Hand-over note, visit to a laboratory supplier

The customer sells storage ware to hospitals and research labs that keep samples in 2 ml cryovials. They want a cardboard cryovial box with a lid and a cell divider, 200,000 a year.

What they need:
- It holds 81 vials upright in nine rows of nine, each taken out singly by its cap with gloved fingers. The largest vial has a 12.4 mm body and a cap 13.5 mm across and 9 mm high. It stands 49 mm overall and weighs 4 g filled.
- It fits existing racks for the standard 133 mm square box. The tightest bay is 135 mm wide and 55 mm high.
- Labs also reorder the divider by itself, so it must lift out whole by hand.
- The lid opens with 3 N or less. Whoever opens it needs at least 12 mm of height to hold the bottom by.
- Full boxes are stacked six high. No lid may press on the caps.
- It lives in nitrogen vapour at -196 °C and comes out to rooms of up to 40 °C. Cold gas must get in and liquid must run out, through at least 100 mm² of opening in the bottom. A tube tip 4 mm across must not drop through.
- Frost melts on it at every visit to the bench. The outside must shed water and take a quick wipe with 70% ethanol. It is never autoclaved.
- Empty, with its divider, it weighs 120 g at most, because they ship by air.
- Factory cost is 0.90 euro at most, divider included.

We are a packaging converter with printing, coating, laminating, die cutting, folder-gluers, rigid-box lines and partition machines. Our usual suppliers cover papers, boards, tapes, adhesives, foams, labels, and moulded or thermoformed inserts.

# The design

**What the rack and the vials leave for walls**

The outside is fixed at 133 mm and the contents nearly fix the inside. Nine 13.5 mm caps in a row take 121.5 mm, and they need room to be gripped and to lean. Walls, lid and play share what is left.

Height is just as tight. A 49 mm vial in a 55 mm bay leaves 6 mm for floor, lid, headroom and sliding clearance.

The loads are small. 81 vials at 4 g weigh 3.2 N, and a full box about 4.3 N. Five boxes on the lowest one press with about 21 N. The harder demands are water, cold and keeping thin walls square.

**A lid that lifts off and leaves a band to hold**

A hinged lid can't be mislaid, but its hinge has to bend cold paper at every opening. I choose a separate lid whose skirt passes outside the base. It fits in any of four positions.

A skirt over the full height would leave nothing to hold. That matters, because air drawn in under a rising lid pulls the base up with it. I estimate 1.7 N of drag at 30 mm/s with the vents covered, and the empty base with its divider weighs only about 0.8 N. The lid is therefore 37 mm deep on a box 52.2 mm high, which leaves a 15.2 mm band bare. The skirt overlaps the base by 35.8 mm, which guides it.

The base's rim stops the lid. It lands in the lid's folds, 0.1 mm under the ceiling. Floor to ceiling is 50 mm, so the tallest vial has 1 mm above it.

**Single walls of 1 mm board, wrapped in paper**

A folding carton with double walls needs no wrapping line. In 1 mm board, though, the second walls add about 45 cm³, or 32 g at 0.7 g/cm³. Leaving out the wraps saves only about 8 g, so the box reaches about 130 g. With 0.5 mm board the floor and ceiling keep only an eighth of their bending stiffness, and the ceiling has just 1 mm to sag before it meets the caps.

So each tray is a rigid box: a core of 1.0 mm card with single walls, taped at the corners and wrapped in paper. From outside to inside, one side takes 1.25 mm of lid wall, 0.35 mm of play and 1.25 mm of base wall. The mouth is then 133 - 2 × 2.85 = 127.3 mm. Board of 1.5 mm would narrow the mouth to 125.3 mm, and it adds half again to about 100 g of card.

Each core is one cross-shaped blank. Two walls run the full width and the other two butt between them. Kraft tape 0.05 mm thick goes round each upright corner and holds the walls against their spring-back.

**Keeping meltwater out of the rims**

Coating the board itself would leave every cut rim bare. A wrap of 0.1 mm white kraft paper with a water-repellent gloss covers the outside, turns over the rim and runs 15 mm down the inside. Two opposite sides carry ears that go round the corners, and the other two sides cover them.

Lining the whole inside would take a second sheet of paper in each tray. I leave it out to save cost, so below the turn-in the inside is the board's own white liner.

**Eighty-one cells from one strip**

A sheet punched with 81 holes looks simpler, but our dies need 3 mm of board between holes. Holes of 12.7 mm would then take 9 × 15.7 = 141 mm, more than the mouth.

Crossed strips of the same 1.0 mm card need only their own thickness. At 14.2 mm pitch a cell is 13.2 mm clear, which gives the vial body 0.8 mm of play. Eight strips run each way. The base walls close the outer cells, so no frame is needed.

The strips are 126.8 mm long, which leaves 0.25 mm at each end in the mouth. At 33 mm high they stop 7 mm below the caps, which keeps them clear of the fingers.

Each slot goes to half height, so one strip serves both ways and one die makes all sixteen. The slot tapers from 1.3 mm to 0.9 mm, and its last 4 mm pinch the crossing strip. The grid should then lift out whole without glue.

**Draining without losing a tube tip**

Eight 10 mm vents are spread over the base's floor, each centred under a crossing of the strips, where the round vials cover least. A plain 10 mm hole would pass a 4 mm tip, so a bridge crosses each one. The board's openings are cut 0.25 mm smaller all round than the paper's, because each ply has its own die and loose paper must not hang over a hole. In the board a vent is 9.5 mm across with a 3.5 mm bridge, and each half is 3.0 mm at its widest. Together they open about 307 mm².

In a full box the strips cover 9 mm² of a vent's 38 mm², and the four vials round it cover up to 13 mm² when all are pushed towards it. That leaves 16 mm². Four vents would give only 64 mm², and eight give 128 mm². Each strip has one vent under it, so every row of cells has a vent to drain to.

**How it is made at 200,000 a year**

This volume pays for steel-rule dies and a forming block for each tray.

- **Cores:** die-cut, with each fold line set by eleven 8 mm cuts and 3 mm lands between them, scored 0.6 mm deep. The forming block asks for a 1 mm inside radius.
- **Corner tape:** cut from 19 mm stock rolls, folded and sealed on by machine.
- **Wraps:** die-cut from ready-coated paper, glued all over and folded round the core. The flat blank needs an open notch at each corner.
- **Strips:** outline and slots in one stroke of the die.

We buy in board, coated paper, heat-seal tape and water-resistant PVA glue. The vials are the customer's.

**Order of assembly**

1. Fold the base core and seal a tape round each corner.
2. Centre it on the glued wrap, raise the eared sides, fold the ears round, raise the other sides and turn the margins in.
3. Drive the sixteen strips together and lower the grid into the base.
4. Make the lid as in steps 1 and 2, and put it on.

**Check against the brief**

- **81 vials, taken out singly:** to be tested with gloves in a full box, where the caps stand only 0.7 mm apart along a row and 6.6 mm across the diagonal. With the grid pushed against a wall, an outer cap clears the mouth by 0.15 mm, and only while its vial is held inwards against the strip. Neighbouring caps can touch when their vials lean together.
- **Rack bay:** met, at 133 mm square and 52.2 mm high in a bay 135 mm wide and 55 mm high.
- **Divider lifts out whole:** to be tested. The hold of the slots is an estimate.
- **Lid force of 3 N:** to be tested on a lid free of frost, missed by one that has thawed and frozen again. The lid's 0.29 N and the air drag come to about 2 N, but a lid bonded by frost has to be pried, which tears the corners. I know no cheap cure, so before release the buyer must accept this miss or the lid must change. A skirt that lets go of the ice at 3 N or less has to be found by freezing trials, and the model doesn't have one.
- **12 mm to hold:** met, 15.2 mm.
- **Stacked six high:** to be tested. The walls see only 21 N / 514 mm² = 0.04 MPa. The scored lands are weaker: 40 lands of 3 × 0.4 mm give 0.4 MPa, and the curved fold puts the support about 1.5 mm inside the wall's centreline, which adds bending.
- **Lid clear of the caps:** to be tested. I estimate 0.3 mm of sag in a stack against 1 mm of headroom. No line parallel to a wall crosses more than one vent, which takes 7% of the floor's width. Even a floor a tenth less stiff throughout would add only 0.03 mm.
- **-196 to 40 °C, meltwater and ethanol:** to be tested, above all the glue and the gloss.
- **100 mm² of opening:** met only where the vents hang free, with about 128 mm² in a full box with the grid in place. The floor is flat, so a solid shelf or the lid below in a stack covers them. Feet or channels under the floor, which the model doesn't have, must be worked out before release. Cells away from the vents drain only through the flared slots and cut corners at the strips' lower edges.
- **4 mm tip:** met, 3.0 mm.
- **120 g:** not shown yet. About 100 g of card at an assumed 0.7 g/cm³ and 8 g of paper make 108 g, without the glue. The chosen board's real weight and the glue have to go into that sum.
- **0.90 euro:** not costed. Materials and line time have to be priced before release. One board for cores and strips, one strip die and no inner lining serve it.

Some weak spots stay open, and the buyer has yet to answer on them. Cut board is bare at the vents, on the strips, in the fold cuts inside the trays and in the hairlines across the rims' corners and at the corners of the lower folds, and takes up water there. The outside must shed water, so the edges that show there need a seal, which isn't in the model yet. Nothing latches the lid, so the box must be carried by its base. A tilted lid wedges, and the force that frees it has to be measured against the 3 N. Vials taller than 50 mm hold the lid up.

design.py (build123d, millimetres) builds the pieces and their assembly, and ends with product, the parts list, where each made piece names the folder of its shop programs. Its other words: bodies: what moves as one, the first standing still; joins: how the copies of a body hold; joints: a tree, each at 0 in the pose drawn; stops: copies that meet at the end of a range; order: each copy with the way it comes from, and how far; show: about six seconds of the product at work; prop: only held or worked on; carries: the load of its use; yearly: how many are made in a year; spec: the ratings, loads, sizes and flows of such a product.

FILE: design.py
"""Cardboard cryovial box: two paper-wrapped board trays that telescope, and a 9 x 9 divider."""
from math import pi, radians, tan

from build123d import *


# Outside
LID_SIZE = 133  # cryobox footprint, for a rack bay of 135 to 140
BASE_SIZE = 129.8  # its mouth passes the caps of the outer rows; the lid has 0.35 of play a side
LID_DEPTH = 37
INSIDE_HEIGHT = 50

# Plies
BOARD = 1
PAPER = 0.1
TAPE = 0.05
GLUE = 0.05  # film on the two walls that take the ears; elsewhere the paper lies on the board
FLOOR = PAPER + BOARD
COVER = GLUE + PAPER
BED = PAPER - GLUE  # how far an ear lies in the board
HEIGHT = INSIDE_HEIGHT + 2 * FLOOR
SEAT = 0.1  # the base's rim lands in the lid's folds, this far under the ceiling
BASE_DEPTH = HEIGHT - FLOOR - SEAT

# Cores: each fold line is set by a cut-score rule, whose teeth go right through the board
FOLD_R = BOARD  # a scored fold is squarer; the former needs this radius
EDGE_R = FOLD_R + BOARD
SCORE_CUTS = 11
SCORE_CUT = 8
SCORE_LAND = 3
SCORE_DEPTH = 0.6  # from outside, across the lands, which are drawn at full thickness
KNIFE = 0.1
CORE_MITRE = 3  # run to rise of the notch between two folds
STAY_WIDTH = 19  # stock corner tape
STAY_LEG = (STAY_WIDTH - pi / 2 * 1.5 * TAPE) / 2 + 2 * TAPE

# Wraps
CREASE_R = 2 * PAPER  # over the rim and round the upright corners, where the board isn't crushed
TURN_IN = 15
EAR = 15
MITRE = 5  # rise of an ear's lower edge
MITRE_ANGLE = 44  # neighbouring sides meet in a hairline along the lower folds and across the rim

# Vents in the base's floor, each crossed by a bridge
VENT_D = 10
VENT_BRIDGE = 3
VENT_ANGLE = 45
VENT_MARGIN = 0.25  # each ply has its own die, so the board's openings are smaller and no paper overhangs

CELLS = 9
CELL_PITCH = 14.2  # cryovial hole, 13.2 clear
STRIP_LENGTH = CELLS * CELL_PITCH - BOARD
STRIP_HEIGHT = 33
SLOT = BOARD + 0.3  # at the mouth
NIP = BOARD - 0.1  # at the root: the last 4 mm of each slot pinch the crossing strip
FLARE = 1.5  # lead-in at a slot's mouth and at a strip's corners
STRIP_PLACES = [(i - (CELLS - 2) / 2) * CELL_PITCH for i in range(CELLS - 1)]
# Each strip has one vent under it, at a crossing, so that every row of cells reaches one
VENT_PLACES = [(x, STRIP_PLACES[(3 * i + 1) % len(STRIP_PLACES)]) for i, x in enumerate(STRIP_PLACES)]

# The largest standard 2 ml cryovial
VIAL_D = 12.4
VIAL_HEIGHT = 49
CAP_D = 13.5
CAP_HEIGHT = 9

# Travels
LID_LIFT = 110
LOAD_LIFT = 55


def folded(points, radii, thickness):
    """Section of a sheet with square folds, whose outside runs counter-clockwise through the points."""
    inward = [(Vector(b) - Vector(a)).normalized().rotate(Axis.Z, 90) * thickness for a, b in zip(points, points[1:])]
    inside = [Vector(point) + a + b for point, a, b in zip(points, [Vector(), *inward], [*inward, Vector()])]
    with BuildSketch() as section:
        with BuildLine():
            FilletPolyline(points, radius=radii)
            FilletPolyline(inside, radius=[radius - thickness for radius in radii])
            Line(points[0], inside[0])
            Line(points[-1], inside[-1])
        make_face()
    return section.sketch


def vents(margin=0):
    with BuildSketch() as openings:
        with Locations(VENT_PLACES):
            Circle(VENT_D / 2 - margin)
            Rectangle(2 * VENT_D, VENT_BRIDGE + 2 * margin, rotation=VENT_ANGLE, mode=Mode.SUBTRACT)
    return openings.sketch


def two_sides(section, half_length, mitre):
    """Two opposite sides of a tray, mitred at their ends, with the floor between them."""
    with BuildPart() as sides:
        with BuildSketch(Plane.XZ):
            add(section)
        extrude(amount=-half_length)
        split(bisect_by=mitre)
        mirror(about=Plane.XZ)
        mirror(about=Plane.YZ)
    return sides.part


def tray_core(size, depth, vented=False):
    """A scored cross of board with its four walls folded up; the y walls butt against the x walls."""
    half = size / 2 - COVER
    floor = half - EDGE_R
    section = folded([(0, PAPER), (half, PAPER), (half, depth - PAPER)], [EDGE_R], BOARD)
    mitre = Plane((floor, floor, PAPER + BOARD / 2), z_dir=(1, -CORE_MITRE, 1))
    score = Plane((floor, 0, PAPER + EDGE_R), x_dir=(0, 1, 0), z_dir=(1, 0, -1)).offset(FOLD_R + BOARD / 2)
    with BuildPart() as core:
        add(two_sides(section, half, mitre))
        add(two_sides(section, half - BOARD, mitre), rotation=(0, 0, 90))
        with PolarLocations(0, 4), Locations(score), GridLocations(SCORE_CUT + SCORE_LAND, 0, SCORE_CUTS, 1):
            Box(SCORE_CUT, KNIFE, 2 * BOARD, mode=Mode.SUBTRACT)
        # Ears and stays are bedded in the walls' ends by the presses that stick them on
        for length, x, y in ((EAR, half, half - BED), (STAY_LEG, half - TAPE, half - BED - TAPE)):
            with BuildSketch(Plane.XY.offset(PAPER + EDGE_R)):
                with GridLocations(2 * half, 2 * half, 2, 2):
                    Rectangle(2 * length, 2 * length)
                Rectangle(2 * x, 2 * y, mode=Mode.SUBTRACT)
            extrude(amount=depth, mode=Mode.SUBTRACT)
        if vented:
            extrude(vents(VENT_MARGIN), amount=FLOOR, mode=Mode.SUBTRACT)
    return core.part


def tray_stay(depth):
    """Heat-seal tape that ties two walls of a core together; its outer corner is the z axis."""
    section = folded([(0, -STAY_LEG), (0, 0), (-STAY_LEG, 0)], [2 * TAPE], TAPE)
    with BuildPart() as stay:
        with BuildSketch(Plane.XY.offset(PAPER + EDGE_R)):
            add(section)
        extrude(amount=depth - 2 * PAPER - EDGE_R)
    return stay.part


def tray_wrap(size, depth, vented=False):
    """Paper tight on the floor, folds and walls, turned in at the rim; the ears of the x sides lie under the y sides."""
    half = size / 2 - COVER
    floor, inner, root = half - EDGE_R, half - BOARD - PAPER, EDGE_R + PAPER
    mitre = Plane((floor, floor, 0), z_dir=(tan(radians(MITRE_ANGLE)), -1, 0))
    eared, plain = [folded([(0, 0), (x, 0), (x, depth), (inner, depth), (inner, depth - TURN_IN)], [x - floor, CREASE_R, CREASE_R], PAPER)
                    for x in (half + PAPER, half + COVER)]
    ear = folded([(half + PAPER, floor), (half + PAPER, half + GLUE), (half - EAR, half + GLUE)], [CREASE_R], PAPER)
    with BuildPart() as wrap:
        with BuildSketch(Plane.XY.offset(root)):
            add(ear)
        extrude(amount=depth - CREASE_R - root)
        split(bisect_by=Plane((half + PAPER - CREASE_R, 0, root), z_dir=(MITRE, 0, EAR)))
        mirror(about=Plane.XZ)
        mirror(about=Plane.YZ)
        add(two_sides(eared, half + GLUE - CREASE_R, mitre))
        add(two_sides(plain, half, mitre), rotation=(0, 0, 90))
        if vented:
            extrude(vents(), amount=FLOOR, mode=Mode.SUBTRACT)
    return wrap.part


def make_base_core():
    return tray_core(BASE_SIZE, BASE_DEPTH, vented=True)


def make_base_stay():
    return tray_stay(BASE_DEPTH)


def make_base_wrap():
    return tray_wrap(BASE_SIZE, BASE_DEPTH, vented=True)


def make_lid_core():
    return tray_core(LID_SIZE, LID_DEPTH)


def make_lid_stay():
    return tray_stay(LID_DEPTH)


def make_lid_wrap():
    return tray_wrap(LID_SIZE, LID_DEPTH)


def make_divider_strip():
    """Slotted to half its height, so that the same strip serves both ways."""
    half = STRIP_HEIGHT / 2
    with BuildPart() as strip:
        with BuildSketch():
            blank = Rectangle(STRIP_LENGTH, STRIP_HEIGHT)
            chamfer(blank.vertices(), FLARE)
            with Locations([(x, half) for x in STRIP_PLACES]):
                Polygon((-NIP / 2, -half), (NIP / 2, -half), (SLOT / 2, 0), (-SLOT / 2, 0), align=None, mode=Mode.SUBTRACT)
                RegularPolygon(SLOT / 2 + FLARE, 4, mode=Mode.SUBTRACT)
        extrude(amount=BOARD / 2, both=True)
    return strip.part


def make_cryovial():
    with BuildPart() as vial:
        with BuildSketch():
            Circle(VIAL_D / 2)
        extrude(amount=VIAL_HEIGHT - CAP_HEIGHT)
        with BuildSketch(Plane.XY.offset(VIAL_HEIGHT)):
            Circle(CAP_D / 2)
        extrude(amount=-CAP_HEIGHT)
    return vial.part


def corners(size):
    x, y = size / 2 - COVER, size / 2 - COVER - BED
    return [Pos(x, y), Pos(-x, y) * Rot(0, 0, 90), Pos(-x, -y) * Rot(0, 0, 180), Pos(x, -y) * Rot(0, 0, 270)]


if __name__ == "__main__":
    base_stay, lid_stay, strip = make_base_stay(), make_lid_stay(), make_divider_strip()
    on_top = Location((0, 0, HEIGHT), (180, 0, 0))
    grid_z = FLOOR + STRIP_HEIGHT / 2
    assembly = Compound(children=[
        Location() * make_base_core(),  # Base core-1
        *[place * base_stay for place in corners(BASE_SIZE)],  # Base stay
        Location() * make_base_wrap(),  # Base wrap-1
        on_top * make_lid_core(),  # Lid core-1
        *[on_top * place * lid_stay for place in corners(LID_SIZE)],  # Lid stay
        on_top * make_lid_wrap(),  # Lid wrap-1
        *[Location((0, y, grid_z), (90, 0, 0)) * strip for y in STRIP_PLACES],  # Divider strip
        *[Location((x, 0, grid_z), (-90, 90, 0)) * strip for x in STRIP_PLACES],  # Divider strip
        Location((0, 0, FLOOR)) * make_cryovial(),  # Cryovial-1
    ])

stays = {tray: [f"{tray} stay-{n}" for n in range(1, 5)] for tray in ("Base", "Lid")}
strips = [f"Divider strip-{n + 1}" for n in range(2 * len(STRIP_PLACES))]
slots_up, slots_down = strips[:CELLS - 1], strips[CELLS - 1:]
UP = [0, 0, 1]
SERVICE_C = [-196, 40]
LID_WEIGHT = 0.29  # N
AIR_DRAG = 1.7  # N, through the skirt's gap of 0.35 to 0.5 at 30 mm/s, with the vents covered by the bench
BOX_WEIGHT = 1.1  # N, with the divider and one vial
VIALS_WEIGHT = 3.2  # N, 81 filled vials
FULL_WEIGHT = BOX_WEIGHT + VIALS_WEIGHT
LID_FREE = LID_DEPTH - FLOOR
SKIRT_EDGE = [0, -LID_SIZE / 2 + BOARD / 2, HEIGHT - LID_DEPTH]
BAND = [0, -BASE_SIZE / 2, (HEIGHT - LID_DEPTH) / 2]
CAP_GRIP = [CAP_D / 2, 0, FLOOR + VIAL_HEIGHT - CAP_HEIGHT / 2]


def tray_steps(tray, y):
    """Tape the core's corners, centre it on the flat glued wrap, and fold that round it; the turn-ins go last."""
    ways = [[1, y, 0], [-1, y, 0], [-1, -y, 0], [1, -y, 0]]
    return [{"put": [f"{tray} core-1"]},
            *[{"put": [stay], "from": way, "travel": 20} for stay, way in zip(stays[tray], ways)],
            {"put": [f"{tray} wrap-1"], "in_place": "wrapped"}]


def lifts_out(name, travel, **more):
    return {"name": name, "type": "slide", "on": "base", "moves": name, "at": [0, 0, FLOOR], "axis": UP,
            "range": [0, travel], "loose": True, **more}


product = {
    "name": "Cardboard cryovial box with lid",
    "yearly": 200000,
    "pieces": {
        "Base core": {"folder": "base_core", "material": "card", "finish": "#8a7359 card", "inside": "white paper"},
        "Base stay": {"folder": "base_stay", "material": "kraft paper", "finish": "white paper"},
        "Base wrap": {"folder": "base_wrap", "material": "kraft paper", "finish": "glossy white paper"},
        "Lid core": {"folder": "lid_core", "material": "card", "finish": "#8a7359 card", "inside": "white paper"},
        "Lid stay": {"folder": "lid_stay", "material": "kraft paper", "finish": "white paper"},
        "Lid wrap": {"folder": "lid_wrap", "material": "kraft paper", "finish": "glossy white paper"},
        "Divider strip": {"folder": "divider_strip", "material": "card", "finish": "white paper"},
        "Cryovial": {"bought": "cryovial 2 ml, 12.4 x 49", "material": "PP", "finish": "#b9cfe0 plastic", "grams": 4, "prop": True},
    },
    "bodies": {"base": ["Base core-1", "Base wrap-1", *stays["Base"]], "lid": ["Lid core-1", "Lid wrap-1", *stays["Lid"]],
               "divider": strips, "vial": ["Cryovial-1"]},
    "joins": [*[[paper, f"{tray} core-1", "glue"] for tray in stays for paper in [*stays[tray], f"{tray} wrap-1"]],
              *[[f"{tray} wrap-1", stay, "glue"] for tray in stays for stay in stays[tray]],
              # The strips are driven slot into slot, unglued, and hold by the nips; the grid's folding flat is left out
              *[[upper, lower, "press"] for upper in slots_down for lower in slots_up]],
    "joints": [lifts_out("lid", LID_LIFT),
               lifts_out("divider", LOAD_LIFT, after={"lid": LID_LIFT, "vial": LOAD_LIFT}),
               lifts_out("vial", LOAD_LIFT, after={"lid": LID_LIFT})],
    "stops": [{"joint": "lid", "at": 0, "between": ["Lid core-1", "Base wrap-1"]},
              {"joint": "divider", "at": 0, "between": ["Divider strip-1", "Base core-1"]},
              {"joint": "vial", "at": 0, "between": ["Cryovial-1", "Base core-1"]}],
    "order": [
        *tray_steps("Base", 1),
        {"group": "divider", "steps": [{"put": slots_up}, {"put": slots_down, "from": UP, "travel": LOAD_LIFT}]},
        {"put": ["@divider"], "from": UP, "travel": LOAD_LIFT},
        {"put": ["Cryovial-1"], "from": UP, "travel": LOAD_LIFT},
        {"group": "lid", "steps": tray_steps("Lid", -1)},
        {"put": ["@lid"], "from": UP, "travel": LOAD_LIFT},
    ],
    "show": [{"move": {"lid": LID_LIFT}, "seconds": 1.5}, {"move": {"vial": LOAD_LIFT}, "seconds": 1.5},
             {"move": {"vial": 0}, "seconds": 1.5}, {"move": {"lid": 0}, "seconds": 1.5}],
    # The vials on the floor, and five full boxes stacked on the lid, whose walls stand over this base's walls
    "carries": [{"on": ["Base core-1"], "newtons": VIALS_WEIGHT}, {"on": ["Lid wrap-1"], "newtons": 21}],
    "spec": {
        "size": [LID_SIZE, LID_SIZE, HEIGHT], "grams": 108,
        "mates": [["Lid wrap-1", "cryobox"], ["Divider strip-4", "cryovial hole"]],
        "wetted": [], "meets": ["nitrogen vapour"], "range_c": SERVICE_C, "celsius": SERVICE_C,
        "acts": [
            {"act": "lift the lid off", "joint": "lid", "from": 0, "to": LOAD_LIFT, "grip": "Lid wrap-1", "at": SKIRT_EDGE,
             "hold": "Base wrap-1", "by": ["suction"], "source": "worked",
             "curve": [[0, LID_WEIGHT + AIR_DRAG], [LID_FREE, LID_WEIGHT], [LOAD_LIFT, LID_WEIGHT]]},
            {"act": "lower the divider in", "joint": "divider", "from": LOAD_LIFT, "to": 0, "grip": "Divider strip-4",
             "at": [0, STRIP_PLACES[3], STRIP_HEIGHT - 3], "hold": "Base wrap-1", "by": [], "source": "worked",
             "curve": [[LOAD_LIFT, -0.45], [0, -0.45]]},
            {"act": "put a vial in", "joint": "vial", "from": LOAD_LIFT, "to": 0, "grip": "Cryovial-1", "at": CAP_GRIP,
             "hold": "Base wrap-1", "by": [], "source": "worked", "curve": [[LOAD_LIFT, -0.04], [0, -0.04]]},
            {"act": "tube from hole", "joint": "vial", "from": 0, "to": LOAD_LIFT, "grip": "Cryovial-1", "at": CAP_GRIP,
             "hold": "Base wrap-1", "by": [], "source": "worked", "curve": [[0, 0.04], [LOAD_LIFT, 0.04]]},
            {"act": "close the lid", "joint": "lid", "from": LOAD_LIFT, "to": 0, "grip": "Lid wrap-1", "at": [0, 0, HEIGHT],
             "hold": "Base wrap-1", "by": ["back pressure"], "source": "worked",
             "curve": [[LOAD_LIFT, -LID_WEIGHT], [LID_FREE, -LID_WEIGHT], [0, AIR_DRAG - LID_WEIGHT]]},
            {"act": "lift", "mate": "bench", "grip": "Base wrap-1", "at": BAND, "by": [], "source": "worked",
             "curve": [[0, BOX_WEIGHT], [LOAD_LIFT, BOX_WEIGHT]]},
            {"act": "carry it full", "mate": "bench", "grip": "Base wrap-1", "at": BAND, "by": ["weight of 81 vials"], "source": "worked",
             "curve": [[0, FULL_WEIGHT], [LOAD_LIFT, FULL_WEIGHT]]},
            {"act": "slide into the rack", "mate": "cryobox bay", "grip": "Base wrap-1", "at": BAND,
             "by": ["friction of the full box on the shelf"], "source": "worked",
             "curve": [[0, 0.45 * FULL_WEIGHT], [2, 0.35 * FULL_WEIGHT], [LID_SIZE, 0.35 * FULL_WEIGHT]]},
        ],
    },
}
